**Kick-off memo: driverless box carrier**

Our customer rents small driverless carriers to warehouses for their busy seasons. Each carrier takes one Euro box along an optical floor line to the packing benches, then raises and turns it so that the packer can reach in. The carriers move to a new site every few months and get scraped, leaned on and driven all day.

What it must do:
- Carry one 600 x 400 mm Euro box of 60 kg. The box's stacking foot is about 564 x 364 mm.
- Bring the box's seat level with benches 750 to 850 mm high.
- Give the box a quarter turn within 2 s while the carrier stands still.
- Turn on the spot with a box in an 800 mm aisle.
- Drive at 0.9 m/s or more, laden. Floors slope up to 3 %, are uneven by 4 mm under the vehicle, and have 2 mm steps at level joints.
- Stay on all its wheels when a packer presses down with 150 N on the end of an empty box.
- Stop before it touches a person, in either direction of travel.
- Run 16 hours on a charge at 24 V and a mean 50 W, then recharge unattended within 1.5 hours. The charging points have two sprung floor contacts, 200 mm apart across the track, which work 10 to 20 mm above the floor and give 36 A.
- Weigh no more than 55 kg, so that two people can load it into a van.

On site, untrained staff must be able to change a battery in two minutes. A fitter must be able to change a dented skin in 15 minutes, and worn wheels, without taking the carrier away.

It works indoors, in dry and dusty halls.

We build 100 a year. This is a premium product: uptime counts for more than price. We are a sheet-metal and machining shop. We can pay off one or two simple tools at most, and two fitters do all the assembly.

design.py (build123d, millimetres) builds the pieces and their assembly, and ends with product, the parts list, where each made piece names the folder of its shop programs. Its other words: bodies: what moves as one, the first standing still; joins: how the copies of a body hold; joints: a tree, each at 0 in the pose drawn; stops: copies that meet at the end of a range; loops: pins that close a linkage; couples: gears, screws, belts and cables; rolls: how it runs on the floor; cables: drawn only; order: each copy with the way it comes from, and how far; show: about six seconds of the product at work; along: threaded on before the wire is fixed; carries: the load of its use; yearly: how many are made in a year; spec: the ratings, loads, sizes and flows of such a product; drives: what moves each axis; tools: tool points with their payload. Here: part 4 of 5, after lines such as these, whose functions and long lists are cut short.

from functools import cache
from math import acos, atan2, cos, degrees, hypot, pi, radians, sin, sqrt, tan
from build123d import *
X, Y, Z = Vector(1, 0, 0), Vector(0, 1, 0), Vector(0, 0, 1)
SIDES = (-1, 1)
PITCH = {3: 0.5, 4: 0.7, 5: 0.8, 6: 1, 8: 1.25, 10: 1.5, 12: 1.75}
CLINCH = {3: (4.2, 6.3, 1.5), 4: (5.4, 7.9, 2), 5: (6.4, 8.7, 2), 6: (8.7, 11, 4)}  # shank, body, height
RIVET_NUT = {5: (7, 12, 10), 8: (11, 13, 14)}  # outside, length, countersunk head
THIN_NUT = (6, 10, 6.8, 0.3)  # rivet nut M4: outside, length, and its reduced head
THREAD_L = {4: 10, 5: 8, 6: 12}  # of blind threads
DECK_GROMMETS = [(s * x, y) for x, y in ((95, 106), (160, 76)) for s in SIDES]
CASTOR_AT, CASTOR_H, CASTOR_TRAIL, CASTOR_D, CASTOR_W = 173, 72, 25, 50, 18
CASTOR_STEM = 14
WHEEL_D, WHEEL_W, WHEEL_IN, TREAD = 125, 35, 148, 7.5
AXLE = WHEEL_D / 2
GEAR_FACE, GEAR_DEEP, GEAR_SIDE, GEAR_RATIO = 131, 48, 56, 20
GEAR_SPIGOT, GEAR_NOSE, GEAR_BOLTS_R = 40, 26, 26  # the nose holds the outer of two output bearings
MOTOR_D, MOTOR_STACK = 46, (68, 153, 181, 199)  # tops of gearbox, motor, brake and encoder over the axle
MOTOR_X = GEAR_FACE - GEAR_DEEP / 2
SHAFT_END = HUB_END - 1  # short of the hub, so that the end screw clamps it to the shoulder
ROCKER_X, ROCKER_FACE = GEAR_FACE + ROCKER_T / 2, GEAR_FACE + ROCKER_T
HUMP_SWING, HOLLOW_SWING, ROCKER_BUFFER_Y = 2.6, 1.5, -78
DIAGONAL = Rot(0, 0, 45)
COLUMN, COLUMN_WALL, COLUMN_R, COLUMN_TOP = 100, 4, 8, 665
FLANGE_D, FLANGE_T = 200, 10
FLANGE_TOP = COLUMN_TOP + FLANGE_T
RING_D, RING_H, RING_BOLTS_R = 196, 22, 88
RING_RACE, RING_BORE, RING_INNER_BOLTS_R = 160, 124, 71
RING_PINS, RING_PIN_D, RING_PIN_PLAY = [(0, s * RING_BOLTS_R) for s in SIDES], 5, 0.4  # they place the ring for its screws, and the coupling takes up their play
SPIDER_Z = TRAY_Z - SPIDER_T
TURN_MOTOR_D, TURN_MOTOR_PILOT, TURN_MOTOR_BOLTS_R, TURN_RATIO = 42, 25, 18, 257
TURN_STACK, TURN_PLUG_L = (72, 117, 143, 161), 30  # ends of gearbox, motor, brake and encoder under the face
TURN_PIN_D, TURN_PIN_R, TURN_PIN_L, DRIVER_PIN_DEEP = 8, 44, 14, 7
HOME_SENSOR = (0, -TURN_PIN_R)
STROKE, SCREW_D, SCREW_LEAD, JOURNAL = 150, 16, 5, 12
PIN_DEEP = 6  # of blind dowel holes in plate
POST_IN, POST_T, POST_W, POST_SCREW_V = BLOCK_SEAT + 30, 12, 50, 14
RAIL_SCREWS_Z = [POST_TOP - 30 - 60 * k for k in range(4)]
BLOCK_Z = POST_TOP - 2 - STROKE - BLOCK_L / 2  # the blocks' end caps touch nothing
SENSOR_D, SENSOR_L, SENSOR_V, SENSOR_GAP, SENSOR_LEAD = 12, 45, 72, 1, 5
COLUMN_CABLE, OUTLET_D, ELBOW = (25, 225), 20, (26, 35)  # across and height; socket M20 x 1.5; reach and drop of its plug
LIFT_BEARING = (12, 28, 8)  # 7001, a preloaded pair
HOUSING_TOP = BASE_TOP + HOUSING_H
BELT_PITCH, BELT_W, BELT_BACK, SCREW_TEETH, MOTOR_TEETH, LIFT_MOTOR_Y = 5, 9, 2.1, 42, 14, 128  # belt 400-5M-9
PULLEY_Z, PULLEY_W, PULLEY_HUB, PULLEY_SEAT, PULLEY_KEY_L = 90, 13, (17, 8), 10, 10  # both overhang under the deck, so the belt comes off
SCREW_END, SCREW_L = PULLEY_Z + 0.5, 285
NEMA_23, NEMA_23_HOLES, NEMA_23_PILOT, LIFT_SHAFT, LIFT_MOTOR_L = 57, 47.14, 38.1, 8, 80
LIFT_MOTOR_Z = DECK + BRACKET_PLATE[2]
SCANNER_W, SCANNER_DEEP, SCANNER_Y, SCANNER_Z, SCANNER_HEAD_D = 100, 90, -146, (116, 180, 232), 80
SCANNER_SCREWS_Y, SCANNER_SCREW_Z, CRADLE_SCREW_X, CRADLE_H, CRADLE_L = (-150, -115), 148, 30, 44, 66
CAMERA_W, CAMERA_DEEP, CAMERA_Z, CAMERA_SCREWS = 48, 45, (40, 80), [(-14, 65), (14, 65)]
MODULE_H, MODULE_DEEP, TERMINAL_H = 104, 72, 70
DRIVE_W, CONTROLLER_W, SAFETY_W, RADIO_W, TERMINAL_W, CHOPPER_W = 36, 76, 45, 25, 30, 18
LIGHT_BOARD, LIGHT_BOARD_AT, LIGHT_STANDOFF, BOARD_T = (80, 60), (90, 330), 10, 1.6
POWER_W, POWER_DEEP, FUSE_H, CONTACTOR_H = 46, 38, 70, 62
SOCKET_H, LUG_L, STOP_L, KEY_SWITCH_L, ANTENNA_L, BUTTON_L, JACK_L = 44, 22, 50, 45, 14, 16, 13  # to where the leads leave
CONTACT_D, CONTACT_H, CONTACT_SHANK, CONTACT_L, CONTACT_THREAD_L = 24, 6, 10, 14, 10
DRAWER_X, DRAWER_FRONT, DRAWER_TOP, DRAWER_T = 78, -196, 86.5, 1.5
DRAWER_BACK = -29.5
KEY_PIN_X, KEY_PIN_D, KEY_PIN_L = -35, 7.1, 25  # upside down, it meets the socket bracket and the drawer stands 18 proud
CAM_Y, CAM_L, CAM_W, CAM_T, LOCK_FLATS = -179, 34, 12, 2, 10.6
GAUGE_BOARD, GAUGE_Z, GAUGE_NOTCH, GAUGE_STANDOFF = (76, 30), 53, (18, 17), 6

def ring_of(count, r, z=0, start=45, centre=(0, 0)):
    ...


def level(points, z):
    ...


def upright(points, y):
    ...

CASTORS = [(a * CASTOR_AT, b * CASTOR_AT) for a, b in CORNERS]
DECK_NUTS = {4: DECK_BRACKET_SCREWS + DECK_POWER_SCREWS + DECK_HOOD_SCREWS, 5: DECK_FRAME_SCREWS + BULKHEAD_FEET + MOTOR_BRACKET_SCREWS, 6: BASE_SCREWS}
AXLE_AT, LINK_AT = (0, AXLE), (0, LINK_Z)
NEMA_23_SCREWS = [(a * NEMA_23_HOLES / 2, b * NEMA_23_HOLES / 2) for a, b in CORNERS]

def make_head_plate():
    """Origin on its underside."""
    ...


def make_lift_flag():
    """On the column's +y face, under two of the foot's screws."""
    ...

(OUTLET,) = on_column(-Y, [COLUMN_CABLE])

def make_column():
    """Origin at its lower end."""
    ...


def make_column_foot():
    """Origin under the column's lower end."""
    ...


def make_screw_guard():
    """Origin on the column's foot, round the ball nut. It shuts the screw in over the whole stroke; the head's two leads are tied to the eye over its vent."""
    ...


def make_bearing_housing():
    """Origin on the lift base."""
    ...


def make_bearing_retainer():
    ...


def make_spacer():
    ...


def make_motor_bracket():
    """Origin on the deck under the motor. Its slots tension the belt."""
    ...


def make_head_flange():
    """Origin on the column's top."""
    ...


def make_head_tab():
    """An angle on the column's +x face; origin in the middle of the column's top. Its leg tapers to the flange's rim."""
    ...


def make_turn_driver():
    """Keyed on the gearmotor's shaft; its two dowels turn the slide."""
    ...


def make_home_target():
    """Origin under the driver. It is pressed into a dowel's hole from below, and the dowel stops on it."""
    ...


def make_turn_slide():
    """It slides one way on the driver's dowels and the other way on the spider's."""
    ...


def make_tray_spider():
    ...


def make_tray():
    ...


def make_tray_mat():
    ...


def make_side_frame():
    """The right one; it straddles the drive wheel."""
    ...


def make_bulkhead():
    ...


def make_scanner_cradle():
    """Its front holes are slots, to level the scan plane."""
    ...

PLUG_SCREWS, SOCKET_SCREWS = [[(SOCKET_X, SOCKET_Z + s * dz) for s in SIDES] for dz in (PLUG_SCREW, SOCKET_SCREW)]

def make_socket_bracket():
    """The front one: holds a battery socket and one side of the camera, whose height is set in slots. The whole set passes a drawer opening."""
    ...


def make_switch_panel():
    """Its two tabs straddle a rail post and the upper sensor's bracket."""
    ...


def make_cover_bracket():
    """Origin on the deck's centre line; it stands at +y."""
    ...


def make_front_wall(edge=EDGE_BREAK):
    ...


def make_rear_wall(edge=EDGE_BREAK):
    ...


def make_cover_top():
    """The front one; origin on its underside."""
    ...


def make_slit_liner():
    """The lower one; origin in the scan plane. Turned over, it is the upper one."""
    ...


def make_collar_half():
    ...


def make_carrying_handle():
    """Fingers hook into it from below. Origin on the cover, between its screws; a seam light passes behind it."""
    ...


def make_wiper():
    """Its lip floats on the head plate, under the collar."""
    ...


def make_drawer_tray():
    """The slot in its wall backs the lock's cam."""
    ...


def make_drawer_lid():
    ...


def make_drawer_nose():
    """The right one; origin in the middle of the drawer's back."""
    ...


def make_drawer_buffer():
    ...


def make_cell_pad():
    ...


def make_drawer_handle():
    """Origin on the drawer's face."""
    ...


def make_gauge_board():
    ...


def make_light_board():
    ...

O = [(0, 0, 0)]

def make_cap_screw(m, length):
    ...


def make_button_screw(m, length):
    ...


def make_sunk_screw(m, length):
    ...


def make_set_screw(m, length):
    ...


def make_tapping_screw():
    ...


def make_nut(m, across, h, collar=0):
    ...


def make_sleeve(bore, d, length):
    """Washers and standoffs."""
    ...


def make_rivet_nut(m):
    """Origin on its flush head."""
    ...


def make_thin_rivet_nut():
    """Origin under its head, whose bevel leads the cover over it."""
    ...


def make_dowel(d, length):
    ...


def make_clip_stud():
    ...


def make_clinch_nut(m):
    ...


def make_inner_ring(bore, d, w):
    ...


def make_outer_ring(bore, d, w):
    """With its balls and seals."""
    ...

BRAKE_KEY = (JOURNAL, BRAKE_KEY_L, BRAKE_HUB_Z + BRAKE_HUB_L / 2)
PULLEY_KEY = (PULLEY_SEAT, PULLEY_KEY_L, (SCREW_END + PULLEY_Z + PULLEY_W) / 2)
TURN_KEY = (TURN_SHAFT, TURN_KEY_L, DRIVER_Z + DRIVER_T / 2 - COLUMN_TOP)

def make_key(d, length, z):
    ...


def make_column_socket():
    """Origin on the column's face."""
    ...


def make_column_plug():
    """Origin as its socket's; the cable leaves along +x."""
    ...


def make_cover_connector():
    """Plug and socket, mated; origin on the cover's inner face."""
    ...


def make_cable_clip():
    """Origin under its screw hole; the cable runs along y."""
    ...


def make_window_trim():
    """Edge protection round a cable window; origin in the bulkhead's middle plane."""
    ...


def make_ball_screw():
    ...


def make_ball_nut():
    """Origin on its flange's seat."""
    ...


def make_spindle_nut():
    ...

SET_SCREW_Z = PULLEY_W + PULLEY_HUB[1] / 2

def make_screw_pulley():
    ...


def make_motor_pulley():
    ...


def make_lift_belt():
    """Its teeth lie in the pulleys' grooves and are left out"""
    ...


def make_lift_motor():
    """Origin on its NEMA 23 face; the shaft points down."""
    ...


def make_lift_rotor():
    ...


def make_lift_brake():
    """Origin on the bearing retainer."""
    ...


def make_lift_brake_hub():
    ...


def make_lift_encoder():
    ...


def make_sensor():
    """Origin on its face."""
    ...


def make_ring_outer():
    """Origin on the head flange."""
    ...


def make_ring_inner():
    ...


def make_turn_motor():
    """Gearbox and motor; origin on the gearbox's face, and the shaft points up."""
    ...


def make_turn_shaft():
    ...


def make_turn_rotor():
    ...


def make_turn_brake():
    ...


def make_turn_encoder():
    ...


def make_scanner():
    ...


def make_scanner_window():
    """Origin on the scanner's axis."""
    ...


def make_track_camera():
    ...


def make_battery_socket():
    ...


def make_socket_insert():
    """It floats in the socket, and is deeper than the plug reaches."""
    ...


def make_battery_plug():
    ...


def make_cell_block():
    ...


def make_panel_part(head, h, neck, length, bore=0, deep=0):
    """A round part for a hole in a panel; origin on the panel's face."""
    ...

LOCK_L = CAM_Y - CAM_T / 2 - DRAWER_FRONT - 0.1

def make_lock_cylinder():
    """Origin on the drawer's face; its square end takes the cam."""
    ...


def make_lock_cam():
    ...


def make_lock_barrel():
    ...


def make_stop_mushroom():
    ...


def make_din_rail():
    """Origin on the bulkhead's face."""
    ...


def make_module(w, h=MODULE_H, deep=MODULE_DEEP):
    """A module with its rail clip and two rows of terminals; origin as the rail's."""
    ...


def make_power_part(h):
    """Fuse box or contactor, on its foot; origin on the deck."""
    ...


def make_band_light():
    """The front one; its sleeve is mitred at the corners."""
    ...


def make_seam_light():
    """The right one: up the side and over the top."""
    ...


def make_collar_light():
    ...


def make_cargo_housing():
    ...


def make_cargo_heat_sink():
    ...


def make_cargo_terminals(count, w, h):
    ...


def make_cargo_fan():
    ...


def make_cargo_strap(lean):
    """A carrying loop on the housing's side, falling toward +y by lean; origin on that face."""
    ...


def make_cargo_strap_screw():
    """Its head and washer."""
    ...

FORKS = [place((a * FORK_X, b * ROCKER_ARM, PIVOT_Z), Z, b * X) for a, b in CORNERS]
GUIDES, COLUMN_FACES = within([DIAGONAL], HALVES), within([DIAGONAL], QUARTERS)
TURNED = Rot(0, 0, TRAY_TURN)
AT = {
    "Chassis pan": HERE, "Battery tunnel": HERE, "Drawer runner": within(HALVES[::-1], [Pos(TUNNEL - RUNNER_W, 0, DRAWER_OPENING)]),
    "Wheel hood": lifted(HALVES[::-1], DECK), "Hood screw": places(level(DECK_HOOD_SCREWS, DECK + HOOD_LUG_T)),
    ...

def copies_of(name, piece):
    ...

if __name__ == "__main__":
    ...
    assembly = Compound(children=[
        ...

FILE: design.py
        *copies_of("Lift flag", make_lift_flag()),  # Lift flag
        *copies_of("Column", make_column()),  # Column
        *copies_of("Column foot", make_column_foot()),  # Column foot
        *copies_of("Foot screw", make_button_screw(4, 12)),  # Foot screw
        *copies_of("Screw guard", make_screw_guard()),  # Screw guard
        *copies_of("Screw guard screw", make_button_screw(4, 12)),  # Screw guard screw
        *copies_of("Column socket", make_column_socket()),  # Column socket
        *copies_of("Column plug", make_column_plug()),  # Column plug
        *copies_of("Ball screw", make_ball_screw()),  # Ball screw
        *copies_of("Ball nut", make_ball_nut()),  # Ball nut
        *copies_of("Nut screw", make_button_screw(5, 20)),  # Nut screw
        *copies_of("Bearing housing", make_bearing_housing()),  # Bearing housing
        *copies_of("Bearing retainer", make_bearing_retainer()),  # Bearing retainer
        *copies_of("Housing screw", make_cap_screw(5, 20)),  # Housing screw
        *copies_of("Lift bearing inner", make_inner_ring(*LIFT_BEARING)),  # Lift bearing inner
        *copies_of("Lift bearing outer", make_outer_ring(*LIFT_BEARING)),  # Lift bearing outer
        *copies_of("Spacer", make_spacer()),  # Spacer
        *copies_of("Spindle nut", make_spindle_nut()),  # Spindle nut
        *copies_of("Screw pulley", make_screw_pulley()),  # Screw pulley
        *copies_of("Pulley key", make_key(*PULLEY_KEY)),  # Pulley key
        *copies_of("Pulley washer", make_sleeve(4.3, 16, 1.5)),  # Pulley washer
        *copies_of("Pulley screw", make_button_screw(4, 10)),  # Pulley screw
        *copies_of("Motor pulley", make_motor_pulley()),  # Motor pulley
        *copies_of("Motor pulley set screw", make_set_screw(4, 4)),  # Motor pulley set screw
        *copies_of("Lift belt", make_lift_belt()),  # Lift belt
        *copies_of("Lift motor", make_lift_motor()),  # Lift motor
        *copies_of("Lift rotor", make_lift_rotor()),  # Lift rotor
        *copies_of("Lift brake", make_lift_brake()),  # Lift brake
        *copies_of("Lift encoder", make_lift_encoder()),  # Lift encoder
        *copies_of("Lift brake hub", make_lift_brake_hub()),  # Lift brake hub
        *copies_of("Brake key", make_key(*BRAKE_KEY)),  # Brake key
        *copies_of("Brake screw", make_button_screw(4, 25)),  # Brake screw
        *copies_of("Lift motor screw", make_sunk_screw(4, 10)),  # Lift motor screw
        *copies_of("Motor bracket", make_motor_bracket()),  # Motor bracket
        *copies_of("Motor bracket screw", make_cap_screw(5, 10)),  # Motor bracket screw
        *copies_of("Side frame", make_side_frame()),  # Side frame
        *copies_of("Frame screw", make_cap_screw(5, 10)),  # Frame screw
        *copies_of("Frame top nut", make_clinch_nut(5)),  # Frame top nut
        *copies_of("Frame side nut", make_thin_rivet_nut()),  # Frame side nut
        *copies_of("Head plate", make_head_plate()),  # Head plate
        *copies_of("Head plate screw", make_sunk_screw(5, 16)),  # Head plate screw
        *copies_of("Bulkhead", make_bulkhead()),  # Bulkhead
        *copies_of("Bulkhead foot screw", make_cap_screw(5, 10)),  # Bulkhead foot screw
        *copies_of("Bulkhead top screw", make_cap_screw(4, 12)),  # Bulkhead top screw
        *copies_of("Bulkhead nut", make_clinch_nut(4)),  # Bulkhead nut
        *copies_of("Window trim", make_window_trim()),  # Window trim
        *copies_of("Clip stud", make_clip_stud()),  # Clip stud
        *copies_of("Cable clip", make_cable_clip()),  # Cable clip
        *copies_of("Clip nut", make_nut(4, 7, 3.2, 1.8)),  # Clip nut
        *copies_of("Cover bracket", make_cover_bracket()),  # Cover bracket
        *copies_of("Cover bracket screw", make_cap_screw(4, 8)),  # Cover bracket screw
        *copies_of("Cover bracket nut", make_clinch_nut(4)),  # Cover bracket nut
        *copies_of("Scanner cradle", make_scanner_cradle()),  # Scanner cradle
        *copies_of("Cradle screw", make_button_screw(4, 8)),  # Cradle screw
        *copies_of("Scanner", make_scanner()),  # Scanner
        *copies_of("Scanner window", make_scanner_window()),  # Scanner window
        *copies_of("Scanner screw", make_button_screw(5, 10)),  # Scanner screw
        *copies_of("Track camera", make_track_camera()),  # Track camera
        *copies_of("Camera screw", make_button_screw(4, 8)),  # Camera screw
        *copies_of("Socket bracket", make_socket_bracket()),  # Socket bracket
        *copies_of("Socket bracket screw", make_button_screw(4, 8)),  # Socket bracket screw
        *copies_of("Socket bracket nut", make_clinch_nut(4)),  # Socket bracket nut
        *copies_of("Battery socket", make_battery_socket()),  # Battery socket
        *copies_of("Socket insert", make_socket_insert()),  # Socket insert
        *copies_of("Socket screw", make_button_screw(3, 8)),  # Socket screw
        *copies_of("Mounting rail", make_din_rail()),  # Mounting rail
        *copies_of("Mounting rail screw", make_button_screw(4, 8)),  # Mounting rail screw
        *copies_of("Servo drive", make_module(DRIVE_W)),  # Servo drive
        *copies_of("Terminal block", make_module(TERMINAL_W, TERMINAL_H, 40)),  # Terminal block
        *copies_of("Radio", make_module(RADIO_W)),  # Radio
        *copies_of("Controller", make_module(CONTROLLER_W)),  # Controller
        *copies_of("Safety module", make_module(SAFETY_W)),  # Safety module
        *copies_of("Brake chopper", make_module(CHOPPER_W)),  # Brake chopper
        *copies_of("Light board", make_light_board()),  # Light board
        *copies_of("Light board standoff", make_sleeve(3, CLINCH[3][0], LIGHT_STANDOFF)),  # Light board standoff
        *copies_of("Light board screw", make_button_screw(3, 6)),  # Light board screw
        *copies_of("Contactor", make_power_part(CONTACTOR_H)),  # Contactor
        *copies_of("Fuse box", make_power_part(FUSE_H)),  # Fuse box
        *copies_of("Power part screw", make_cap_screw(4, 12)),  # Power part screw
        *copies_of("Front wall", make_front_wall()),  # Front wall
        *copies_of("Rear wall", make_rear_wall()),  # Rear wall
        *copies_of("Cover top", make_cover_top()),  # Cover top
        *copies_of("Slit liner", make_slit_liner()),  # Slit liner
        *copies_of("Liner nut", make_thin_rivet_nut()),  # Liner nut
        *copies_of("Liner screw", make_button_screw(4, 10)),  # Liner screw
        *copies_of("Cover screw", make_button_screw(4, 10)),  # Cover screw
        *copies_of("Band light", make_band_light()),  # Band light
        *copies_of("Seam light", make_seam_light()),  # Seam light
        *copies_of("Collar light", make_collar_light()),  # Collar light
        *copies_of("Cover connector", make_cover_connector()),  # Cover connector
        *copies_of("Wiper", make_wiper()),  # Wiper
        *copies_of("Collar half", make_collar_half()),  # Collar half
        *copies_of("Collar screw", make_button_screw(4, 10)),  # Collar screw
        *copies_of("Carrying handle", make_carrying_handle()),  # Carrying handle
        *copies_of("Carrying handle screw", make_cap_screw(4, 16)),  # Carrying handle screw
        *copies_of("Switch panel", make_switch_panel()),  # Switch panel
        *copies_of("Panel screw", make_cap_screw(4, 10)),  # Panel screw
        *copies_of("Stop button", make_panel_part(44, 6, 22, STOP_L)),  # Stop button
        *copies_of("Stop mushroom", make_stop_mushroom()),  # Stop mushroom
        *copies_of("Key switch", make_panel_part(29, 9, 22, KEY_SWITCH_L, 4, 12)),  # Key switch
        *copies_of("Panel nut", make_nut(22, 27, 6)),  # Panel nut
        *copies_of("Antenna", make_panel_part(46, 12, 12, ANTENNA_L)),  # Antenna
        *copies_of("Antenna nut", make_nut(12, 18, 6)),  # Antenna nut
        *copies_of("Head flange", make_head_flange()),  # Head flange
        *copies_of("Head tab", make_head_tab()),  # Head tab
        *copies_of("Head rivet nut", make_rivet_nut(8)),  # Head rivet nut
        *copies_of("Head screw", make_cap_screw(8, 18)),  # Head screw
        *copies_of("Slewing ring outer", make_ring_outer()),  # Slewing ring outer
        *copies_of("Slewing ring inner", make_ring_inner()),  # Slewing ring inner
        *copies_of("Ring screw", make_cap_screw(6, 25)),  # Ring screw
        *copies_of("Ring dowel", make_dowel(RING_PIN_D, 2 * PIN_DEEP)),  # Ring dowel
        *copies_of("Turn motor", make_turn_motor()),  # Turn motor
        *copies_of("Turn shaft", make_turn_shaft()),  # Turn shaft
        *copies_of("Turn rotor", make_turn_rotor()),  # Turn rotor
        *copies_of("Turn brake", make_turn_brake()),  # Turn brake
        *copies_of("Turn encoder", make_turn_encoder()),  # Turn encoder
        *copies_of("Turn motor screw", make_button_screw(4, 16)),  # Turn motor screw
        *copies_of("Turn key", make_key(*TURN_KEY)),  # Turn key
        *copies_of("Turn driver", make_turn_driver()),  # Turn driver
        *copies_of("Driver set screw", make_set_screw(5, 6)),  # Driver set screw
        *copies_of("Driver dowel", make_dowel(TURN_PIN_D, TURN_PIN_L)),  # Driver dowel
        *copies_of("Home target", make_home_target()),  # Home target
        *copies_of("Tray home sensor", make_sensor()),  # Tray home sensor
        *copies_of("Home sensor nut", make_nut(12, 18, 6)),  # Home sensor nut
        *copies_of("Turn slide", make_turn_slide()),  # Turn slide
        *copies_of("Spider dowel", make_dowel(TURN_PIN_D, TURN_PIN_L)),  # Spider dowel
        *copies_of("Tray spider", make_tray_spider()),  # Tray spider
        *copies_of("Spider screw", make_sunk_screw(6, 20)),  # Spider screw
        *copies_of("Tray", make_tray()),  # Tray
        *copies_of("Tray screw", make_button_screw(8, 12)),  # Tray screw
        *copies_of("Tray mat", make_tray_mat()),  # Tray mat
        *copies_of("Drawer tray", make_drawer_tray()),  # Drawer tray
        *copies_of("Drawer lid", make_drawer_lid()),  # Drawer lid
        *copies_of("Lid nut", make_clinch_nut(3)),  # Lid nut
        *copies_of("Lid screw", make_button_screw(3, 6)),  # Lid screw
        *copies_of("Battery plug", make_battery_plug()),  # Battery plug
        *copies_of("Plug screw", make_button_screw(3, 8)),  # Plug screw
        *copies_of("Drawer nose", make_drawer_nose()),  # Drawer nose
        *copies_of("Nose screw", make_button_screw(3, 6)),  # Nose screw
        *copies_of("Nose nut", make_clinch_nut(3)),  # Nose nut
        *copies_of("Key pin", make_sleeve(4, KEY_PIN_D, KEY_PIN_L)),  # Key pin
        *copies_of("Drawer buffer", make_drawer_buffer()),  # Drawer buffer
        *copies_of("Cell block", make_cell_block()),  # Cell block
        *copies_of("Cell pad", make_cell_pad()),  # Cell pad
        *copies_of("Drawer handle", make_drawer_handle()),  # Drawer handle
        *copies_of("Handle screw", make_tapping_screw()),  # Handle screw
        *copies_of("Gauge lamp", make_panel_part(4.5, 1.2, 3, 6)),  # Gauge lamp
        *copies_of("Gauge button", make_panel_part(14, 2, 12, BUTTON_L)),  # Gauge button
        *copies_of("Service socket", make_panel_part(10, 2, 8, JACK_L, 5.6, 10)),  # Service socket
        *copies_of("Service socket nut", make_nut(8, 13, 4)),  # Service socket nut
        *copies_of("Lock barrel", make_lock_barrel()),  # Lock barrel
        *copies_of("Lock cylinder", make_lock_cylinder()),  # Lock cylinder
        *copies_of("Lock cam", make_lock_cam()),  # Lock cam
        *copies_of("Lock screw", make_button_screw(4, 6)),  # Lock screw
        *copies_of("Drawer nut", make_nut(12, 18, 6)),  # Drawer nut
        *copies_of("Gauge board", make_gauge_board()),  # Gauge board
        *copies_of("Gauge standoff", make_sleeve(3.2, 6, GAUGE_STANDOFF)),  # Gauge standoff
        *copies_of("Gauge board screw", make_button_screw(3, 16)),  # Gauge board screw
        *copies_of("Gauge board nut", make_nut(3, 5.5, 2.4, 1.6)),  # Gauge board nut
        *copies_of("Cargo housing", make_cargo_housing()),  # Cargo housing
        *copies_of("Cargo heat sink", make_cargo_heat_sink()),  # Cargo heat sink
        *copies_of("Cargo upper terminals", make_cargo_terminals(4, 24, 14)),  # Cargo upper terminals
        *copies_of("Cargo lower terminals", make_cargo_terminals(6, 14, 4)),  # Cargo lower terminals
        *copies_of("Cargo fan", make_cargo_fan()),  # Cargo fan
        *copies_of("Cargo front strap", make_cargo_strap(74)),  # Cargo front strap
        *copies_of("Cargo rear strap", make_cargo_strap(122)),  # Cargo rear strap
        *copies_of("Cargo strap screw", make_cargo_strap_screw()),  # Cargo strap screw
    ])

# ---------------------------------------------------------------- the product

STEEL, SHEET, BAR = "mild steel S235", "aluminium 5052-H32", "aluminium 6061-T6"
RED, WHITE, NAVY, GLOW = "#c8162c paint", "#f1f1f0 paint", "#1a2290 paint", "#d4ecff plastic"
CASTOR = "swivel castor 50 x 18, 50 kg, double ball race, stem M10"
DRIVE = "brushless motor with planetary angle gearbox 20:1, wheel output on two bearings for 900 N, 24 V 85 W, 3200 rpm, brake 0.15 N m, safety encoder 1024"
LIFT_MOTOR_NAME = "brushless motor NEMA 23, 24 V 100 W, 0.32 N m at 3000 rpm, Hall sensors"
LIFT_BRAKE_NAME = "spring-applied brake 1.3 N m, 24 V 7 W, with absolute multi-turn encoder, hollow shaft 12 with keyway"
THRUST_BEARING = "angular contact ball bearing 7001 for ball screws, 12 x 28 x 8, sealed, matched and preloaded back to back"
TURN_MOTOR = "brushless motor with planetary gearbox 257:1, 24 V 30 W, 4000 rpm, 15 N m, 22 N m peak, brake 0.05 N m, absolute encoder, shaft 12 with key"
DRAWER_SOCKET = "blind-mate drawer socket, 2 x 40 A and 2 data contacts, insert floating 1.5"
GUIDE = "linear ball guide size 20, rail 240 tapped from below, flange block"
BALL_SCREW = "ball screw 16 x 5, 285 long, machined end, flange nut DIN 69051"
RING = "slewing ring 196 x 124 x 28, aluminium with wire races, sealed"
SCANNER = "safety laser scanner 270 degrees, 24 V 4 W"
SAFE_SENSOR = "inductive safety sensor M12 x 1, flush, range 4 mm, two self-tested outputs (PL d), 24 V 0.5 W"
STOP = "emergency stop switch 22 mm, two NC contacts, 24 V 2 A"
LOCK = "quarter-turn cam lock 12 mm with detent"
INVERTER = "frequency inverter, carried as cargo"
BUFFER = "rubber buffer 25 x 10 with a stud M6"


def made(material, finish, *planned):
    return {"material": material, "finish": finish, **({"threads": list(planned)} if planned else {})}


def bought(name, finish=None, grams=None, *tapped_holes, **more):
    given = {"finish": finish, "grams": grams, "threads": list(tapped_holes)}
    return {"bought": name, **{k: v for k, v in given.items() if v}, **more}


def thread(d, start, way, length, male=False, pitch=None):
    return {"male": male, "d": d, "pitch": pitch or PITCH[d], "from": tuple(start), "to": tuple(Vector(start) + way * length)}


def threads(d, points, way, length):
    return [thread(d, p, way, length) for p in points]


def rivet_nut(m, grams):
    return bought(f"blind rivet nut M{m}, countersunk head", "zinc steel", grams, thread(m, O[0], -Z, RIVET_NUT[m][1]))


def thin_rivet_nut():
    return bought("blind rivet nut M4, reduced head", "zinc steel", 1, thread(4, (0, 0, THIN_NUT[3]), -Z, THIN_NUT[1] + THIN_NUT[3]))


def sensor(name):
    return bought(name, "chrome", 30, thread(SENSOR_D, O[0], Z, SENSOR_L, True, 1))


def every(*names):
    return [f"{name}-{k + 1}" for name in names for k in range(len(AT[name]))]


def share(k, *names, of=2):
    """The copies that belong to the k-th side, drawer or corner."""
    return [c for name in names for n in [len(AT[name]) // of] for c in every(name)[k * n:(k + 1) * n]]


def spot(copy):
    name, _, k = copy.rpartition("-")
    return AT[name][int(k) - 1]


def joined(name, host, how):
    """Each copy of a piece to the copy of the host that carries it."""
    return [[c, every(host)[k * len(AT[host]) // len(AT[name])], how] for k, c in enumerate(every(name))]


def put(copies, way=None, travel=40):
    return [{"put": copies, **({"from": tuple(way), "travel": travel} if way else {})}]


def along_axis(copies, travel=35):
    """Steps that bring copies in along their own z axes."""
    ways = {}
    for c in copies:
        ways.setdefault(tuple(round(v, 6) + 0 for v in Plane(spot(c)).z_dir), []).append(c)
    return [{"put": some, "from": way, "travel": travel} for way, some in ways.items()]


def group(name, steps, way, travel):
    return [{"group": name, "steps": steps}, *put(["@" + name], way, travel)]


def with_nuts(k, name, way):
    """A bracket, its clinch nuts pressed in first."""
    of = len(AT[name])
    return group(f"{name.lower()} {k + 1}", put(share(k, name, of=of)) + along_axis(share(k, f"{name} nut", of=of), 10), way, 40)


def contact_steps(k):
    mine = lambda *names: share(k, *names)
    steps = [*put(mine("Contact bracket")), *along_axis(mine("Contact bracket nut", "Contact insulator"), 15),
             *[s for name in ("Charge contact", "Contact nut", "Cable lug", "Lug screw") for s in along_axis(mine(name), 20)]]
    return group(f"contact {k + 1}", steps, -Z, 70) + along_axis(mine("Contact bracket screw"))


def corner(k, *names):
    """The copies at the k-th corner; a side's front corner has its number, and its rear corner two more."""
    return share(k, *names, of=4)


def bogie_steps(k):
    """A worn wheel is changed on the bench, with one screw: the bogie drops out once its castors, its guards and its forks' screws are off."""
    out, mine = SIDES[k] * X, lambda *names: share(k, *names)
    balance = put(mine("Balance arm")) + put(mine("Link pin"), X, 20) + put(mine("Link block"), -X, 15)
    wheel = put(mine("Wheel hub")) + [{"put": mine("Tyre"), "in_place": "poured"}]
    unit = [*put(mine("Rocker")), *group(f"balance arm {k + 1}", balance, X, 20),
            *put(mine("Drive gearbox", "Drive shaft", "Drive motor", "Drive rotor", "Drive brake", "Drive encoder"), -out, 70),
            *along_axis(mine("Gearbox screw")), *put(mine("Wheel key"), SIDES[k] * Y, 20), *group(f"wheel {k + 1}", wheel, out, 50),
            *put(mine("Hub washer"), out), *along_axis(mine("Hub screw"))]
    for c in (k, k + 2):
        bushes = [{"put": [bush], "path": [tuple(12.5 * Plane(spot(bush)).z_dir), (0, 0, -30)]} for bush in corner(c, "Pivot bush")]
        unit += [*group(f"castor arm {c + 1}", put(corner(c, "Castor arm")) + along_axis(corner(c, "Arm dowel"), 15), out, 20), *along_axis(corner(c, "Arm screw")),
                 *group(f"fork {c + 1}", put(corner(c, "Pivot fork")) + bushes + put(corner(c, "Fork dowel"), Z), Z, 40), *put(corner(c, "Pivot pin"), out, 80)]
    return group(f"bogie {k + 1}", unit, -Z, 270)


def sensor_steps(k, name):
    mine = lambda *names: share(k, *names)
    return [*along_axis(mine("Sensor bracket")), *along_axis(mine("Sensor bracket screw")), *along_axis(every(name), 50), *along_axis(mine("Sensor nut"))]


def drawer_steps(k):
    out, mine = SIDES[k] * Y, lambda *names: share(k, *names)
    (under, over), (button_nut, lock_nut) = mine("Cell pad"), mine("Drawer nut")
    lid = put(mine("Drawer lid")) + along_axis(mine("Lid nut"), 10) + put([over], -Z)
    steps = [*put(mine("Drawer tray")), *put(mine("Key pin"), out, 30), *along_axis(mine("Nose nut"), 10), *put(mine("Drawer handle"), out), *along_axis(mine("Handle screw"), 15),
             *put(mine("Gauge lamp", "Gauge button", "Service socket"), out), *along_axis([button_nut, *mine("Service socket nut")], 25),
             # Nut and cam are offered up first, as the cam can't move along the lock once it is in the wall's slot
             *put([lock_nut], -out, 25), {"put": mine("Lock cam"), "path": [(8 * SIDES[k], 0, 0), tuple(-20 * out)]}, *put(mine("Lock barrel", "Lock cylinder"), out, 30),
             *along_axis(mine("Lock screw"), 15), *along_axis(mine("Gauge board screw"), 20), *along_axis(mine("Gauge standoff"), 20),
             *put(mine("Gauge board"), -out, 20), *along_axis(mine("Gauge board nut"), 15),
             *put(mine("Battery plug"), out, 25), *along_axis(mine("Plug screw")), *put([under], Z, 70), *put(mine("Cell block"), Z, 70),
             *group(f"lid {k + 1}", lid, Z, 30), *along_axis(mine("Lid screw")),
             *put(mine("Drawer nose", "Drawer buffer"), -out, 20), *along_axis(mine("Nose screw"), 15)]
    return group(f"drawer {k + 1}", steps, out, 220)  # pushed in with its lock open, then locked; listed as drawn, locked


def order():
    guides = [Plane(g).x_dir for g in GUIDES]
    middle = [*put(every("Track camera")), *[s for k in range(2) for s in with_nuts(k, "Socket bracket", SIDES[k] * Y)], *along_axis(every("Camera screw")),
              *[s for k in range(2) for s in put(share(k, "Battery socket", "Socket insert"), Z, 60)], *along_axis(every("Socket screw"))]
    thrust = [*put(every("Bearing housing")), *[s for k in range(2) for s in put(share(k, "Lift bearing inner", "Lift bearing outer"), Z)], *put(every("Bearing retainer"), Z),
              *put(["Spacer-2"], Z), *put(every("Lift brake", "Lift brake hub", "Lift encoder"), Z), *along_axis(every("Brake screw"))]
    foot = [*put(every("Column foot")), *put(every("Screw guard"), Z), *along_axis(every("Screw guard screw"))]
    column = [*put(every("Column")), *along_axis(every("Block rivet nut", "Head rivet nut", "Stop rivet nut", "Column socket"), 20), *along_axis(every("Stop screw", "Column plug"), 20),
              *group("foot", foot, -Z, 220), *put(every("Lift flag"), Plane(DIAGONAL).y_dir), *along_axis(every("Foot screw")),
              *put(every("Ball screw", "Ball nut"), -Z, 210), *along_axis(every("Nut screw")),
              *[s for k in range(2) for s in put(share(k, "Guide rail", "Guide block"), guides[k])], *along_axis(every("Block screw")),
              *put(every("Brake key"), X, 20), *group("thrust bearing", thrust, -Z, 80), *put(["Spacer-1"], -Z), *along_axis(every("Spindle nut"))]
    # The rails set the posts and the nut sets the housing: their screws are tightened last, after a run through the stroke
    lift = [*put(every("Lift base")), *put(every("Base dowel"), -Z), *put(every("Stop post"), Z), *along_axis(every("Stop post screw", "Stop buffer")),
            *sensor_steps(0, "Lift down sensor"), *group("column", column, Z, 110),
            *[s for k in range(2) for s in put(share(k, "Rail post"), guides[k])], *along_axis(every("Rail screw")),
            *along_axis(every("Post screw")), *along_axis(every("Housing screw")), *put(every("Pulley key"), X, 20),
            *group("pulley and belt", put(every("Screw pulley")) + put(every("Lift belt"), Z, 20), -Z, 30), *along_axis(every("Pulley washer")), *along_axis(every("Pulley screw"))]
    lift_drive = [*put(every("Motor bracket")), *put(every("Lift motor", "Lift rotor"), Z), *along_axis(every("Lift motor screw"), 15),
                  *put(every("Motor pulley"), -Z), *along_axis(every("Motor pulley set screw"), 10)]
    bulkhead = [*put(every("Bulkhead")), *along_axis(every("Bulkhead nut", "Window trim") + every("Grommet")[len(DECK_GROMMETS):], 15), *put(every("Light board standoff", "Clip stud"), -Y, 15),
                *put(every("Cable clip"), Y), *along_axis(every("Clip nut")), *put(every("Light board"), Y), *along_axis(every("Light board screw")),
                *put(every("Mounting rail"), -Y), *along_axis(every("Mounting rail screw")),
                *put(every("Scanner cradle"), -Y), *along_axis(every("Cradle screw"))]
    # Each cover gets its lights on the bench: their bare leads are threaded in and crimped to its connector
    lights = lambda k: [*put(share(k, "Collar half"), Z), *put(share(k, "Collar light"), Z), *put(share(k, "Band light"), SIDES[k] * Y, 220), *along_axis(share(k, "Cover connector"))]
    front = [*put(every("Front wall")), *put(["Cover top-1"], Z),
             *[s for k in range(2) for s in group(f"liner {k + 1}", put(share(k, "Slit liner")) + along_axis(share(k, "Liner nut"), 10), Y, 210)], *along_axis(every("Liner screw")),
             *lights(0), *[s for k in range(2) for s in put(share(k, "Seam light"), (SIDES[k] * X + Z).normalized())]]
    rear = [*put(every("Rear wall")), *put(["Cover top-2"], Z), *lights(1)]
    head_plate = [*put(every("Head plate")), *sensor_steps(1, "Lift sensor"), *put(every("Switch panel"), -Z), *along_axis(every("Panel screw")),
                  *put(every("Stop button", "Stop mushroom"), Y, 60), *put(every("Key switch", "Antenna"), Y, 60), *along_axis(every("Panel nut", "Antenna nut"), 55)]
    guards = [s for k, guard in enumerate(GUARDS) for s in group(f"guard {k + 1}", put([guard]) + along_axis(corner(k, "Guard nut"), 10), -Z, 100)]
    driver = put(every("Turn driver")) + put(every("Home target"), -Z, 15) + put(every("Driver dowel"), Z)
    head = [*put(every("Head flange")), *put(every("Ring dowel"), Z), *along_axis(every("Tray home sensor")), *along_axis(every("Home sensor nut"), 45),
            *put(every("Turn motor", "Turn shaft", "Turn rotor", "Turn brake", "Turn encoder"), -Z, 50),
            *along_axis(every("Turn motor screw")), *put(every("Turn key"), Plane(TURNED).x_dir, 20), *group("driver", driver, Z, 30), *along_axis(every("Driver set screw"), 15)]
    spider = put(every("Tray spider")) + put(every("Spider dowel"), -Z)
    return [
        *put(every("Chassis pan")), *along_axis(DECK_NUT_COPIES, 15), *group("tunnel", put(every("Battery tunnel")) + put(every("Drawer runner"), Z), -Z, 100),
        *along_axis(every("Bogie buffer")), *along_axis(every("Buffer nut")),
        *contact_steps(0), *contact_steps(1),
        *put(every("Grommet")[:len(DECK_GROMMETS)], Z), *group("camera and sockets", middle, Z, 100), *along_axis(every("Socket bracket screw")),
        *bogie_steps(0), *bogie_steps(1), *along_axis(every("Fork screw")), *guards, *along_axis(every("Guard screw")),
        *[s for k in range(4) for s in put(corner(k, "Castor stem", "Castor fork", "Castor wheel", "Castor tyre"), -Z, 80)],
        *put(every("Wheel hood"), Z), *along_axis(every("Hood screw")), *put(every("Floor light"), -Z),
        *group("lift", lift, Z, 320), *along_axis(every("Base screw")),
        # With the motor lifted out, the belt drops off the screw's pulley into the rear drawer's bay
        {"group": "lift drive", "steps": lift_drive}, {"put": ["@lift drive"], "path": [[0, -7.5, 0], [0, 0, 40]]}, *along_axis(every("Motor bracket screw")),
        *put(every("Contactor", "Fuse box"), Z), *along_axis(every("Power part screw")),
        *[s for k in range(2) for s in group(f"side frame {k + 1}", put(share(k, "Side frame")) + along_axis(share(k, "Frame top nut", "Frame side nut"), 10), SIDES[k] * X, 110)],
        *along_axis(every("Frame screw")), *group("head plate", head_plate, Z, 340), *along_axis(every("Post top screw", "Head plate screw")),
        {"group": "bulkhead", "steps": bulkhead}, {"put": ["@bulkhead"], "path": [[0, -3, 0], [0, 0, 14], [0, -130, 0]]},
        *along_axis(every("Bulkhead foot screw", "Bulkhead top screw")),
        *put(every("Scanner", "Scanner window"), -Y, 110), *along_axis(every("Scanner screw")),
        *[s for k in range(4) for s in with_nuts(k, "Cover bracket", Z)], *along_axis(every("Cover bracket screw")),
        *[s for c in MODULES for s in put([c], -Y)],
        *put(every("Wiper"), Z, 260), *group("front cover", front, -Y, 220), *group("rear cover", rear, Y, 220), *along_axis(every("Cover screw")),
        *along_axis(every("Collar screw")), *along_axis(every("Carrying handle")), *along_axis(every("Carrying handle screw"), 50),
        # Turn motor and home sensor are plugged to the column's leads before they go in; the four angles are drawn to the column, then to flange and ring
        *group("head", head, Z, 200), *put(every("Slewing ring outer", "Slewing ring inner"), Z),
        *[s for c, face in zip(every("Head tab"), COLUMN_FACES) for s in put([c], Plane(face).x_dir, 60)], *along_axis(every("Head screw")),
        *[{"put": [c], "path": [(0, 0, -35), tuple(60 * Plane(face).x_dir)]} for c, face in zip(every("Ring screw"), COLUMN_FACES)],
        *put(every("Turn slide"), Z), *group("spider", spider, Z, 40), *along_axis(every("Spider screw")),
        *put(every("Tray"), Z), *along_axis(every("Tray screw")), *put(every("Tray mat"), Z), *drawer_steps(0), *drawer_steps(1), *put(CARGO_COPIES, Z),
    ]


PIECES = {
    "Chassis pan": made(STEEL, RED),
    "Battery tunnel": made(STEEL, RED),
    "Drawer runner": made(STEEL, RED),
    "Wheel hood": made("PA12", "black plastic"),
    "Hood screw": bought("ISO4762 M4x10"),
    "Deck nut M4": bought("CLINCH M4"),
    "Deck nut M5": bought("CLINCH M5"),
    "Deck nut M6": bought("CLINCH M6"),
    "Castor guard": made(SHEET, "#4a4c50 paint"),
    "Mirrored castor guard": made(SHEET, "#4a4c50 paint"),
    "Guard nut": bought("CLINCH M4"),
    "Guard screw": bought("ISO4762 M4x8"),
    "Castor stem": bought(CASTOR, "zinc steel", 55, thread(10, (0, 0, CASTOR_H), Z, CASTOR_STEM, True)),
    "Castor fork": bought(CASTOR, "zinc steel", 85),
    "Castor wheel": bought(CASTOR, "#93a7c4 plastic", 15),
    "Castor tyre": bought(CASTOR, "#3f4660 rubber", 17),
    "Contact bracket": made(STEEL, "zinc steel"),
    "Contact bracket nut": bought("CLINCH M5"),
    "Contact bracket screw": bought("ISO7380 M5x10", "zinc steel"),
    "Charge contact": made("copper", "silver", thread(CONTACT_SHANK, (0, 0, -CONTACT_L), Z, CONTACT_THREAD_L, True), thread(5, (0, 0, -CONTACT_L), Z, THREAD_L[5])),
    "Contact insulator": made("acetal (POM)", "black plastic"),
    "Contact nut": bought("ISO4035 M10"),
    "Cable lug": bought("crimp ring terminal 6 mm2, M5, tinned copper", "tin", 5),
    "Lug screw": bought("ISO4762 M5x8"),
    "Grommet": bought("grommet 9 x 14 for 3 mm sheet", "black rubber", 1, material="rubber EPDM"),
    "Floor light": bought("LED strip 24 V 1 W, blue, silicone sleeve 14 x 5 x 220", "#4060ff plastic", 16),
    "Rocker": made(BAR, "aluminium"),
    "Balance arm": made(BAR, "aluminium"),
    "Link pin": bought("ISO2338 6x14"),
    "Link block": made("acetal (POM)", "black plastic"),
    "Castor arm": made(BAR, "aluminium"),
    "Arm dowel": bought("ISO2338 5x12"),
    "Arm screw": bought("ISO4762 M6x25"),
    "Drive gearbox": bought(DRIVE, "aluminium", 740, *threads(5, ring_of(4, GEAR_BOLTS_R), -Z, 12)),
    "Drive shaft": bought(DRIVE, "steel", 200, thread(5, (0, 0, SHAFT_END), -Z, 12)),
    "Drive motor": bought(DRIVE, "black paint", 480),
    "Drive rotor": bought(DRIVE, "steel", 220),
    "Drive brake": bought(DRIVE, "zinc steel", 170),
    "Drive encoder": bought(DRIVE, "black plastic", 40),
    "Gearbox screw": bought("ISO4762 M5x25"),
    "Wheel key": bought("parallel key DIN 6885 A 5 x 5 x 20", "steel", 4),
    "Wheel hub": made(BAR, "aluminium"),
    "Tyre": made("TPU", "#3a3f4a rubber"),
    "Hub washer": bought("end washer 5.3 x 20 x 2", "zinc steel", 5),
    "Hub screw": bought("ISO7380 M5x12"),
    "Pivot fork": made(BAR, "aluminium"),
    "Pivot bush": bought("flanged plain bush 12 x 14 x 12, ISO 3547", "#55585c plastic", 1, material="acetal (POM)"),
    "Pivot pin": bought("ISO2338 12x70"),
    "Fork dowel": bought("ISO2338 5x12"),
    "Fork screw": bought("ISO4762 M6x12"),
    "Bogie buffer": bought(BUFFER, "black rubber", 14, thread(6, O[0], -Z, 15, True), material="rubber NR"),

    "Buffer nut": bought("ISO7040 M6"),
    "Lift base": made(BAR, "aluminium"),
    "Base screw": bought("ISO4762 M6x20"),
    "Base dowel": bought("ISO2338 6x10"),
    "Stop post": made(BAR, "aluminium"),
    "Stop post screw": bought("ISO10642 M6x25"),
    "Stop buffer": bought(BUFFER, "black rubber", 14, thread(6, O[0], -Z, 15, True), material="rubber NR"),
    "Rail post": made(BAR, "aluminium"),
    "Post screw": bought("ISO4762 M6x20"),
    "Post top screw": bought("ISO4762 M6x12"),
    "Guide rail": bought(GUIDE, "steel", 530, *threads(6, [(POST_IN, 0, z) for z in RAIL_SCREWS_Z], -X, 10)),
    "Guide block": bought(GUIDE, "steel", 400),
    "Rail screw": bought("ISO4762 M6x20"),
    "Block screw": bought("ISO4762 M5x25"),
    "Block rivet nut": rivet_nut(5, 2),
    "Stop rivet nut": rivet_nut(8, 4),
    "Stop screw": bought("ISO4762 M8x12"),
    "Sensor bracket": made(SHEET, "aluminium"),
    "Sensor bracket screw": bought("ISO4762 M4x10"),
    "Lift down sensor": sensor(SAFE_SENSOR),
    "Lift sensor": sensor("inductive sensor M12 x 1, flush, range 4 mm, 24 V 0.2 W"),
    "Sensor nut": bought("ISO4035 M12x1"),
    "Lift flag": made(STEEL, "zinc steel"),
    "Column": made("aluminium 6063-T6", RED, thread(OUTLET_D, OUTLET, Y, COLUMN_WALL, False, 1.5)),
    "Column foot": made(BAR, "aluminium"),
    "Foot screw": bought("ISO7380 M4x12"),
    "Screw guard": made("PA12", "black plastic"),
    "Screw guard screw": bought("ISO7380 M4x12"),
    "Column socket": bought("keyed hybrid panel socket M17, 17 poles, on M20 x 1.5, with its two leads and plugs", "chrome", 60, thread(OUTLET_D, O[0], -Z, 8, True, 1.5), thread(17, (0, 0, 4), Z, 10, True, 1)),
    "Column plug": bought("keyed hybrid elbow plug M17, 17 poles", "black plastic", 50, thread(17, (0, 0, 5), Z, 9, False, 1)),
    "Ball screw": bought(BALL_SCREW, "steel", 370, thread(JOURNAL, (0, 0, PULLEY_Z + PULLEY_W), Z, 12, True, 1), thread(4, (0, 0, SCREW_END), Z, THREAD_L[4])),
    "Ball nut": bought(BALL_SCREW, "steel", 190),
    "Nut screw": bought("ISO7380 M5x20"),
    "Bearing housing": made(BAR, "aluminium"),
    "Bearing retainer": made(STEEL, "zinc steel"),
    "Housing screw": bought("ISO4762 M5x20"),
    "Lift bearing inner": bought(THRUST_BEARING, "steel", 6),
    "Lift bearing outer": bought(THRUST_BEARING, "steel", 16),
    "Spacer": made("free-cutting steel 11SMnPb30", "blackened steel"),
    "Spindle nut": bought("self-locking spindle nut RN 12, M12 x 1", "blackened steel", 15, thread(12, O[0], Z, 8, False, 1)),
    "Screw pulley": bought("timing pulley HTD 42-5M-9, one flange below, bore 10 with keyway", "aluminium", 115),
    "Pulley key": bought("parallel key DIN 6885 A 3 x 3 x 10", "steel", 0.7),
    "Pulley washer": bought("end washer 4.3 x 16 x 1.5", "zinc steel", 2),
    "Pulley screw": bought("ISO7380 M4x10"),
    "Motor pulley": bought("timing pulley HTD 14-5M-9, two flanges, bore 8", "aluminium", 14, thread(4, (LIFT_SHAFT / 2, 0, SET_SCREW_Z), X, 4.5)),
    "Motor pulley set screw": bought("ISO4026 M4x4"),
    "Lift belt": bought("toothed belt HTD 400-5M-9", "black rubber", 14, material="rubber CR"),
    "Lift motor": bought(LIFT_MOTOR_NAME, "black paint", 680, *threads(4, level(NEMA_23_SCREWS, 0), Z, 9)),
    "Lift rotor": bought(LIFT_MOTOR_NAME, "steel", 330),
    "Lift brake": bought(LIFT_BRAKE_NAME, "zinc steel", 260),
    "Lift encoder": bought(LIFT_BRAKE_NAME, "black plastic", 35),
    "Lift brake hub": bought(LIFT_BRAKE_NAME, "steel", 45),
    "Brake key": bought("parallel key DIN 6885 A 4 x 4 x 16", "steel", 2),
    "Brake screw": bought("ISO7380 M4x25"),
    "Lift motor screw": bought("ISO10642 M4x10"),
    "Motor bracket": made(STEEL, "zinc steel"),
    "Motor bracket screw": bought("ISO4762 M5x10"),
    "Side frame": made(SHEET, "aluminium"),
    "Frame screw": bought("ISO4762 M5x10"),
    "Frame top nut": bought("CLINCH M5"),
    "Frame side nut": thin_rivet_nut(),
    "Head plate": made(BAR, "aluminium"),
    "Head plate screw": bought("ISO10642 M5x16"),
    "Bulkhead": made(SHEET, NAVY),
    "Bulkhead foot screw": bought("ISO4762 M5x10"),
    "Bulkhead top screw": bought("ISO4762 M4x12"),
    "Bulkhead nut": bought("CLINCH M4"),
    "Window trim": bought("edge protection strip for 3 mm sheet, 370 long", "black rubber", 6, material="rubber EPDM"),
    "Clip stud": bought("STUD M4x12"),
    "Cable clip": bought("P-clip for 6 mm cable, M4 eye", "black plastic", 1, material="PA6"),
    "Clip nut": bought("ISO10511 M4"),
    "Cover bracket": made(STEEL, "zinc steel"),
    "Cover bracket screw": bought("ISO4762 M4x8"),
    "Cover bracket nut": bought("CLINCH M4"),
    "Scanner cradle": made(SHEET, "aluminium"),
    "Cradle screw": bought("ISO7380 M4x8"),
    "Scanner": bought(SCANNER, "#f0c800 paint", 600, *[t for s in SIDES for t in threads(5, [(s * SCANNER_W / 2, y, SCANNER_SCREW_Z) for y in SCANNER_SCREWS_Y], -s * X, 10)]),
    "Scanner window": bought(SCANNER, "black plastic", 200),
    "Scanner screw": bought("ISO7380 M5x10"),
    "Track camera": bought("optical track camera with its own light, 24 V 3 W", "#2f6f4f plastic", 160, *[t for s in SIDES for t in threads(4, upright(CAMERA_SCREWS, s * CAMERA_DEEP / 2), -s * Y, 9)]),
    "Camera screw": bought("ISO7380 M4x8"),
    "Socket bracket": made(STEEL, "zinc steel"),
    "Socket bracket screw": bought("ISO7380 M4x8"),
    "Socket bracket nut": bought("CLINCH M4"),
    "Battery socket": bought(DRAWER_SOCKET, "black plastic", 14, *threads(3, upright(SOCKET_SCREWS, -CAMERA_DEEP / 2), Y, 7)),
    "Socket insert": bought(DRAWER_SOCKET, "black plastic", 12),
    "Socket screw": bought("ISO7380 M3x8"),
    "Mounting rail": bought("top-hat rail EN 60715 35 x 7.5, 376 long", "zinc steel", 125),
    "Mounting rail screw": bought("ISO7380 M4x8"),
    "Servo drive": bought("servo drive 24 V 10 A, 20 A peak, link rated to 50 V, separate logic supply, two-channel safe stop, torque off, speed limit and brake output, encoder loop-through, rail clip", "#3a3d42 plastic", 230),
    "Terminal block": bought("supply terminals with fuses 4 x 2 A, rail clip", "#9a9ea3 plastic", 70),
    "Radio": bought("WLAN client 24 V 2 W, rail clip", "#c9ccd0 plastic", 110),
    "Controller": bought("vehicle controller with fieldbus, gyro and I/O, 24 V 6 W, rail clip", "#c9ccd0 plastic", 320),
    "Safety module": bought("two-channel safety controller 24 V 3 W, with off-delayed outputs and two encoder inputs for safe speed and safe direction, rail clip", "#f0c800 plastic", 240),
    "Brake chopper": bought("brake chopper for a 24 V link, cuts in at 33 V, built-in resistor 5 ohm for 300 J a stop, rail clip", "#3a3d42 plastic", 130),
    "Light board": made("FR4", "green"),
    "Light board standoff": bought("STANDOFF M3x10"),
    "Light board screw": bought("ISO7380 M3x6"),
    "Contactor": bought("DC contactor, 2 poles, 50 A, mirror contact, precharge relay with 10 ohm, coil 24 V 2 W with suppressor", "black plastic", 330),
    "Fuse box": bought("fuse and relay box: 2 x 25 A battery, 40 A charge with its relay, 25 A drives, 5 A logic", "#30343a plastic", 200),
    "Power part screw": bought("ISO4762 M4x12"),
    "Front wall": made(SHEET, WHITE),
    "Rear wall": made(SHEET, WHITE),
    "Cover top": made(SHEET, WHITE),
    "Slit liner": made(SHEET, NAVY),
    "Liner nut": thin_rivet_nut(),
    "Liner screw": bought("ISO7380 M4x10", "zinc steel"),
    "Cover screw": bought("ISO7380 M4x10", "zinc steel"),
    "Band light": bought("LED strip 24 V 3 W, silicone sleeve 14 x 5 x 800", GLOW, 60),
    "Seam light": bought("LED strip 24 V 1.5 W, silicone sleeve 14 x 5 x 410", GLOW, 30),
    "Collar light": bought("side-bending LED strip 24 V 1 W, silicone sleeve 13 x 4 x 290", GLOW, 17),
    "Cover connector": bought("keyed plug and socket, 4 poles, 24 V 2 A, on an adhesive base", "#e4e4dc plastic", 6),
    "Wiper": made("PA12", "#96123c plastic"),
    "Collar half": made(SHEET, WHITE),
    "Collar screw": bought("ISO7380 M4x10", "zinc steel"),
    "Carrying handle": made("PA12", "black plastic"),
    "Carrying handle screw": bought("ISO4762 M4x16", "zinc steel"),
    "Switch panel": made(SHEET, WHITE),
    "Panel screw": bought("ISO4762 M4x10"),
    "Stop button": bought(STOP, "#f0c800 plastic", 45, thread(22, O[0], -Z, 14, True, 1.5)),
    "Stop mushroom": bought(STOP, "#d01010 plastic", 12),
    "Key switch": bought("key switch 22 mm, 24 V 6 A", "chrome", 60, thread(22, O[0], -Z, 14, True, 1.5)),
    "Panel nut": bought("panel nut M22 x 1.5", "black plastic", 3, thread(22, O[0], Z, 6, False, 1.5)),
    "Antenna": bought("WLAN puck antenna, M12 stud", "black plastic", 35, thread(12, O[0], -Z, 14, True, 1)),
    "Antenna nut": bought("ISO4035 M12x1"),
    "Head flange": made(BAR, RED, thread(SENSOR_D, (*HOME_SENSOR, 0), Z, FLANGE_T, False, 1)),
    "Head tab": made(SHEET, RED),
    "Head rivet nut": rivet_nut(8, 4),
    "Head screw": bought("ISO4762 M8x18", "zinc steel"),
    "Slewing ring outer": bought(RING, "chrome", 600, *threads(6, ring_of(4, RING_BOLTS_R), Z, 14)),
    "Slewing ring inner": bought(RING, "aluminium", 560, *threads(6, ring_of(4, RING_INNER_BOLTS_R, SPIDER_Z - FLANGE_TOP, 0), -Z, 14)),
    "Ring screw": bought("ISO4762 M6x25", "zinc steel"),
    "Ring dowel": bought("ISO2338 5x12"),
    "Turn motor": bought(TURN_MOTOR, "steel", 740, *threads(4, ring_of(4, TURN_MOTOR_BOLTS_R), -Z, 8)),
    "Turn shaft": bought(TURN_MOTOR, "steel", 60),
    "Turn rotor": bought(TURN_MOTOR, "steel", 70),
    "Turn brake": bought(TURN_MOTOR, "zinc steel", 110),
    "Turn encoder": bought(TURN_MOTOR, "black plastic", 45),
    "Turn motor screw": bought("ISO7380 M4x16"),
    "Turn key": bought("parallel key DIN 6885 A 4 x 4 x 16", "steel", 2),
    "Turn driver": made("aluminium 7075-T6", "aluminium"),
    "Driver set screw": bought("ISO4026 M5x6"),
    "Driver dowel": bought("ISO2338 8x14"),
    "Home target": made("free-cutting steel 11SMnPb30", "blackened steel"),
    "Tray home sensor": sensor(SAFE_SENSOR),
    "Home sensor nut": bought("ISO4035 M12x1"),
    "Turn slide": made("acetal (POM)", "black plastic"),
    "Spider dowel": bought("ISO2338 8x14"),
    "Tray spider": made(BAR, "aluminium"),
    "Spider screw": bought("ISO10642 M6x20"),
    "Tray": made(SHEET, RED),
    "Tray screw": bought("ISO7380 M8x12", "zinc steel"),
    "Tray mat": made("rubber NBR", "#2c2d30 rubber"),
    "Drawer tray": made(SHEET, "#84868a paint"),
    "Drawer lid": made(SHEET, "aluminium"),
    "Lid nut": bought("CLINCH M3"),
    "Lid screw": bought("ISO7380 M3x6", "zinc steel"),
    "Battery plug": bought("blind-mate drawer plug, 2 x 40 A and 2 data contacts", "black plastic", 16, *threads(3, upright(PLUG_SCREWS, DRAWER_BACK - DRAWER_T), -Y, 7)),
    "Plug screw": bought("ISO7380 M3x8"),
    "Drawer nose": made("PA12", "black plastic"),
    "Nose screw": bought("ISO7380 M3x6"),
    "Nose nut": bought("CLINCH M3"),
    "Key pin": bought("STANDOFF M4x25"),
    "Drawer buffer": made("foam", "black foam"),
    "Cell block": bought("Li-ion battery 7S6P 25.2 V 18 Ah with thermistor, fuse, protection board for parallel use, 20 A charge cut-out, data line and 2 A service tap", "#2a5fb0 plastic", 2150),
    "Cell pad": made("foam", "black foam"),
    "Drawer handle": made("PA12", "#f2e010 paint"),
    "Handle screw": bought("TAPPING 3.5x9.5"),
    "Gauge lamp": bought("light pipe 3 x 6 with a domed head", "#30f040 plastic", 0.1, material="PC"),
    "Gauge button": bought("push button 12 mm, 24 V 1 A", "black plastic", 6, thread(12, O[0], -Z, 12, True, 1)),
    "Service socket": bought("JACK 5.5x2.1", "black plastic"),
    "Service socket nut": bought("ISO4035 M8x1"),
    "Lock barrel": bought(LOCK, "chrome", 10, thread(12, O[0], -Z, 14, True, 1)),
    "Lock cylinder": bought(LOCK, "chrome", 7, thread(4, (0, 0, -LOCK_L - CAM_T), Z, 7)),
    "Lock cam": bought("flat cam 34 x 12 x 2, square hole 5.6", "zinc steel", 6),
    "Lock screw": bought("ISO7380 M4x6"),
    "Drawer nut": bought("ISO4035 M12x1"),
    "Gauge board": made("FR4", "green"),
    "Gauge standoff": bought("spacer sleeve 3.2 x 6 x 6", "white plastic", 0.2, material="PA6"),
    "Gauge board screw": bought("ISO7380 M3x16", "zinc steel"),
    "Gauge board nut": bought("ISO10511 M3"),
    "Cargo housing": bought(INVERTER, "#c3c8d4 paint", 7000, prop=True),
    "Cargo heat sink": bought(INVERTER, "#a8949a paint", 9000, prop=True),
    "Cargo upper terminals": bought(INVERTER, "#22242c plastic", 150, prop=True),
    "Cargo lower terminals": bought(INVERTER, "#22242c plastic", 60, prop=True),
    "Cargo fan": bought(INVERTER, "black plastic", 40, prop=True),
    "Cargo front strap": bought(INVERTER, "black plastic", 20, prop=True),
    "Cargo rear strap": bought(INVERTER, "black plastic", 20, prop=True),
    "Cargo strap screw": bought(INVERTER, "zinc steel", 6, prop=True),
}
for name, entry in PIECES.items():
    if "bought" not in entry:
        entry["folder"] = name.lower().replace(" ", "_")

HANDS, ENDS, PLACES = ("left", "right"), ("front", "rear"), ("front left", "front right", "rear left", "rear right")
DECK_NUT_COPIES = every(*[f"Deck nut M{m}" for m in DECK_NUTS])
CARGO_COPIES = every(*[name for name in AT if name.startswith("Cargo")])
MODULES = every("Servo drive", "Terminal block", "Radio", "Controller", "Safety module", "Brake chopper")
GUARDS = ["Castor guard-1", "Mirrored castor guard-1", "Mirrored castor guard-2", "Castor guard-2"]  # corner by corner
IN_DRAWER = ("Drawer tray", "Drawer lid", "Lid nut", "Lid screw", "Battery plug", "Plug screw", "Cell block", "Cell pad", "Drawer handle", "Handle screw", "Gauge lamp",
             "Gauge button", "Service socket", "Service socket nut", "Lock barrel", "Drawer nut", "Gauge board", "Gauge standoff", "Gauge board screw", "Gauge board nut",
             "Drawer nose", "Nose screw", "Nose nut", "Key pin", "Drawer buffer")
BODIES = {
    "frame": every("Chassis pan"),
    "column": every("Column", "Column foot", "Foot screw", "Column socket", "Column plug", "Ball nut", "Nut screw", "Guide block", "Block screw", "Block rivet nut",
                    "Stop rivet nut", "Stop screw", "Head flange", "Head tab", "Head rivet nut", "Head screw", "Slewing ring outer", "Ring screw", "Ring dowel",
                    "Turn motor", "Turn brake", "Turn encoder", "Turn motor screw", "Lift flag", "Screw guard", "Screw guard screw", "Tray home sensor", "Home sensor nut"),
    # The coupling is drawn with both its halves in line, and turns as one with the tray
    "tray": every("Slewing ring inner", "Turn shaft", "Turn key", "Turn driver", "Driver set screw", "Driver dowel", "Home target", "Turn slide", "Spider dowel",
                  "Tray spider", "Spider screw", "Tray", "Tray screw", "Tray mat") + CARGO_COPIES,
    "turn rotor": every("Turn rotor"),
    "lift screw": every("Ball screw", "Lift bearing inner", "Spacer", "Spindle nut", "Lift brake hub", "Brake key", "Screw pulley", "Pulley key", "Pulley washer", "Pulley screw"),
    "lift rotor": every("Lift rotor", "Motor pulley", "Motor pulley set screw"),
}
JOINTS = [
    {"name": "lift", "type": "slide", "on": "frame", "moves": "column", "at": [0, 0, BLOCK_Z], "axis": Z, "range": [0, STROKE]},
    {"name": "tray turn", "type": "hinge", "on": "column", "moves": "tray", "at": [0, 0, FLANGE_TOP + RING_H / 2], "axis": Z},
    {"name": "turn rotor", "type": "hinge", "on": "column", "moves": "turn rotor", "at": [0, 0, COLUMN_TOP - TURN_STACK[1]], "axis": Z},
    {"name": "lift screw", "type": "hinge", "on": "frame", "moves": "lift screw", "at": [0, 0, HOUSING_TOP - LIFT_BEARING[2]], "axis": Z},
    {"name": "lift rotor", "type": "hinge", "on": "frame", "moves": "lift rotor", "at": [0, LIFT_MOTOR_Y, LIFT_MOTOR_Z], "axis": Z},
]
STOPS = [{"joint": "lift", "at": 0, "between": ["Column foot-1", "Stop buffer-1"]}, {"joint": "lift", "at": STROKE, "between": ["Stop screw-1", "Head plate-1"]}]
COUPLES = [
    {"follows": "lift screw", "drive": "lift", "ratio": -360 / SCREW_LEAD, "between": ["Ball screw-1", "Ball nut-1"], "unit": True},
    {"follows": "lift rotor", "drive": "lift screw", "between": ["Motor pulley-1", "Screw pulley-1"], "belt": "Lift belt-1"},
    {"follows": "turn rotor", "drive": "tray turn", "ratio": TURN_RATIO, "between": ["Turn rotor-1", "Turn shaft-1"], "unit": True},
]
DRIVES = [
    {"joint": "lift", "by": ["Lift motor-1", "Lift rotor-1"], "rated": 1000, "peak": 2000, "speed": 80, "brake": True},
    {"joint": "tray turn", "by": ["Turn motor-1", "Turn rotor-1"], "rated": 11, "peak": 20, "speed": 85, "brake": True},
]
LOOPS, ON_ARM = [], ("Pivot pin", "Castor arm", "Arm dowel", "Arm screw", "Castor stem")
for k, (hand, s) in enumerate(zip(HANDS, SIDES)):
    rocker, balance, link, wheel, rotor, n = f"{hand} rocker", f"{hand} balance arm", f"{hand} link", f"{hand} wheel", f"{hand} rotor", k + 1
    BODIES[rocker] = share(k, "Rocker", "Drive gearbox", "Drive motor", "Drive brake", "Drive encoder", "Gearbox screw") + corner(k, *ON_ARM)
    BODIES[balance] = share(k, "Balance arm", "Link pin") + corner(k + 2, *ON_ARM)
    BODIES[link] = share(k, "Link block")
    BODIES[wheel] = share(k, "Drive shaft", "Wheel key", "Wheel hub", "Tyre", "Hub washer", "Hub screw")
    BODIES[rotor] = share(k, "Drive rotor")
    # The floor sets each bogie: its three wheels stand on it, and the rocker follows its humps and hollows
    JOINTS += [{"name": rocker, "type": "hinge", "on": "frame", "moves": rocker, "at": FORKS[k].position, "axis": X, "range": [-HOLLOW_SWING, HUMP_SWING], "holds_by": "load"},
               {"name": balance, "type": "hinge", "on": "frame", "moves": balance, "at": FORKS[k + 2].position, "axis": X},
               {"name": link, "type": "slide", "on": rocker, "moves": link, "at": [s * ROCKER_X, *LINK_AT], "axis": Y},
               {"name": wheel, "type": "hinge", "on": rocker, "moves": wheel, "at": [s * (WHEEL_IN + WHEEL_W / 2), 0, AXLE], "axis": X},
               {"name": rotor, "type": "hinge", "on": rocker, "moves": rotor, "at": [s * MOTOR_X, 0, AXLE + MOTOR_STACK[0]], "axis": Z}]
    LOOPS += [{"between": [link, balance], "at": [s * ROCKER_X, *LINK_AT], "axis": X}]
    STOPS += [{"joint": rocker, "at": HUMP_SWING, "between": [f"Rocker-{n}", f"Bogie buffer-{len(CASTORS) + n}"]},
              {"joint": rocker, "at": -HOLLOW_SWING, "between": [f"Castor arm-{n}", f"Bogie buffer-{n}"]}]
    COUPLES += [{"follows": rotor, "drive": wheel, "ratio": s * GEAR_RATIO, "between": [f"Drive rotor-{n}", f"Drive shaft-{n}"], "unit": True}]
    DRIVES += [{"joint": wheel, "by": [f"Drive motor-{n}", f"Drive rotor-{n}"], "rated": 4.2, "peak": 8, "speed": 960, "brake": True}]
for k, (where, carrier) in enumerate(zip(PLACES, [f"{hand} {arm}" for arm in ("rocker", "balance arm") for hand in HANDS])):
    fork, wheel, axle = f"{where} swivel", f"{where} castor", Plane(AT["Castor wheel"][k])
    BODIES[fork], BODIES[wheel] = corner(k, "Castor fork"), corner(k, "Castor wheel", "Castor tyre")
    JOINTS += [{"name": fork, "type": "hinge", "on": carrier, "moves": fork, "at": [*CASTORS[k], CASTOR_H - 8], "axis": Z},
               {"name": wheel, "type": "hinge", "on": fork, "moves": wheel, "at": axle.origin, "axis": axle.z_dir}]
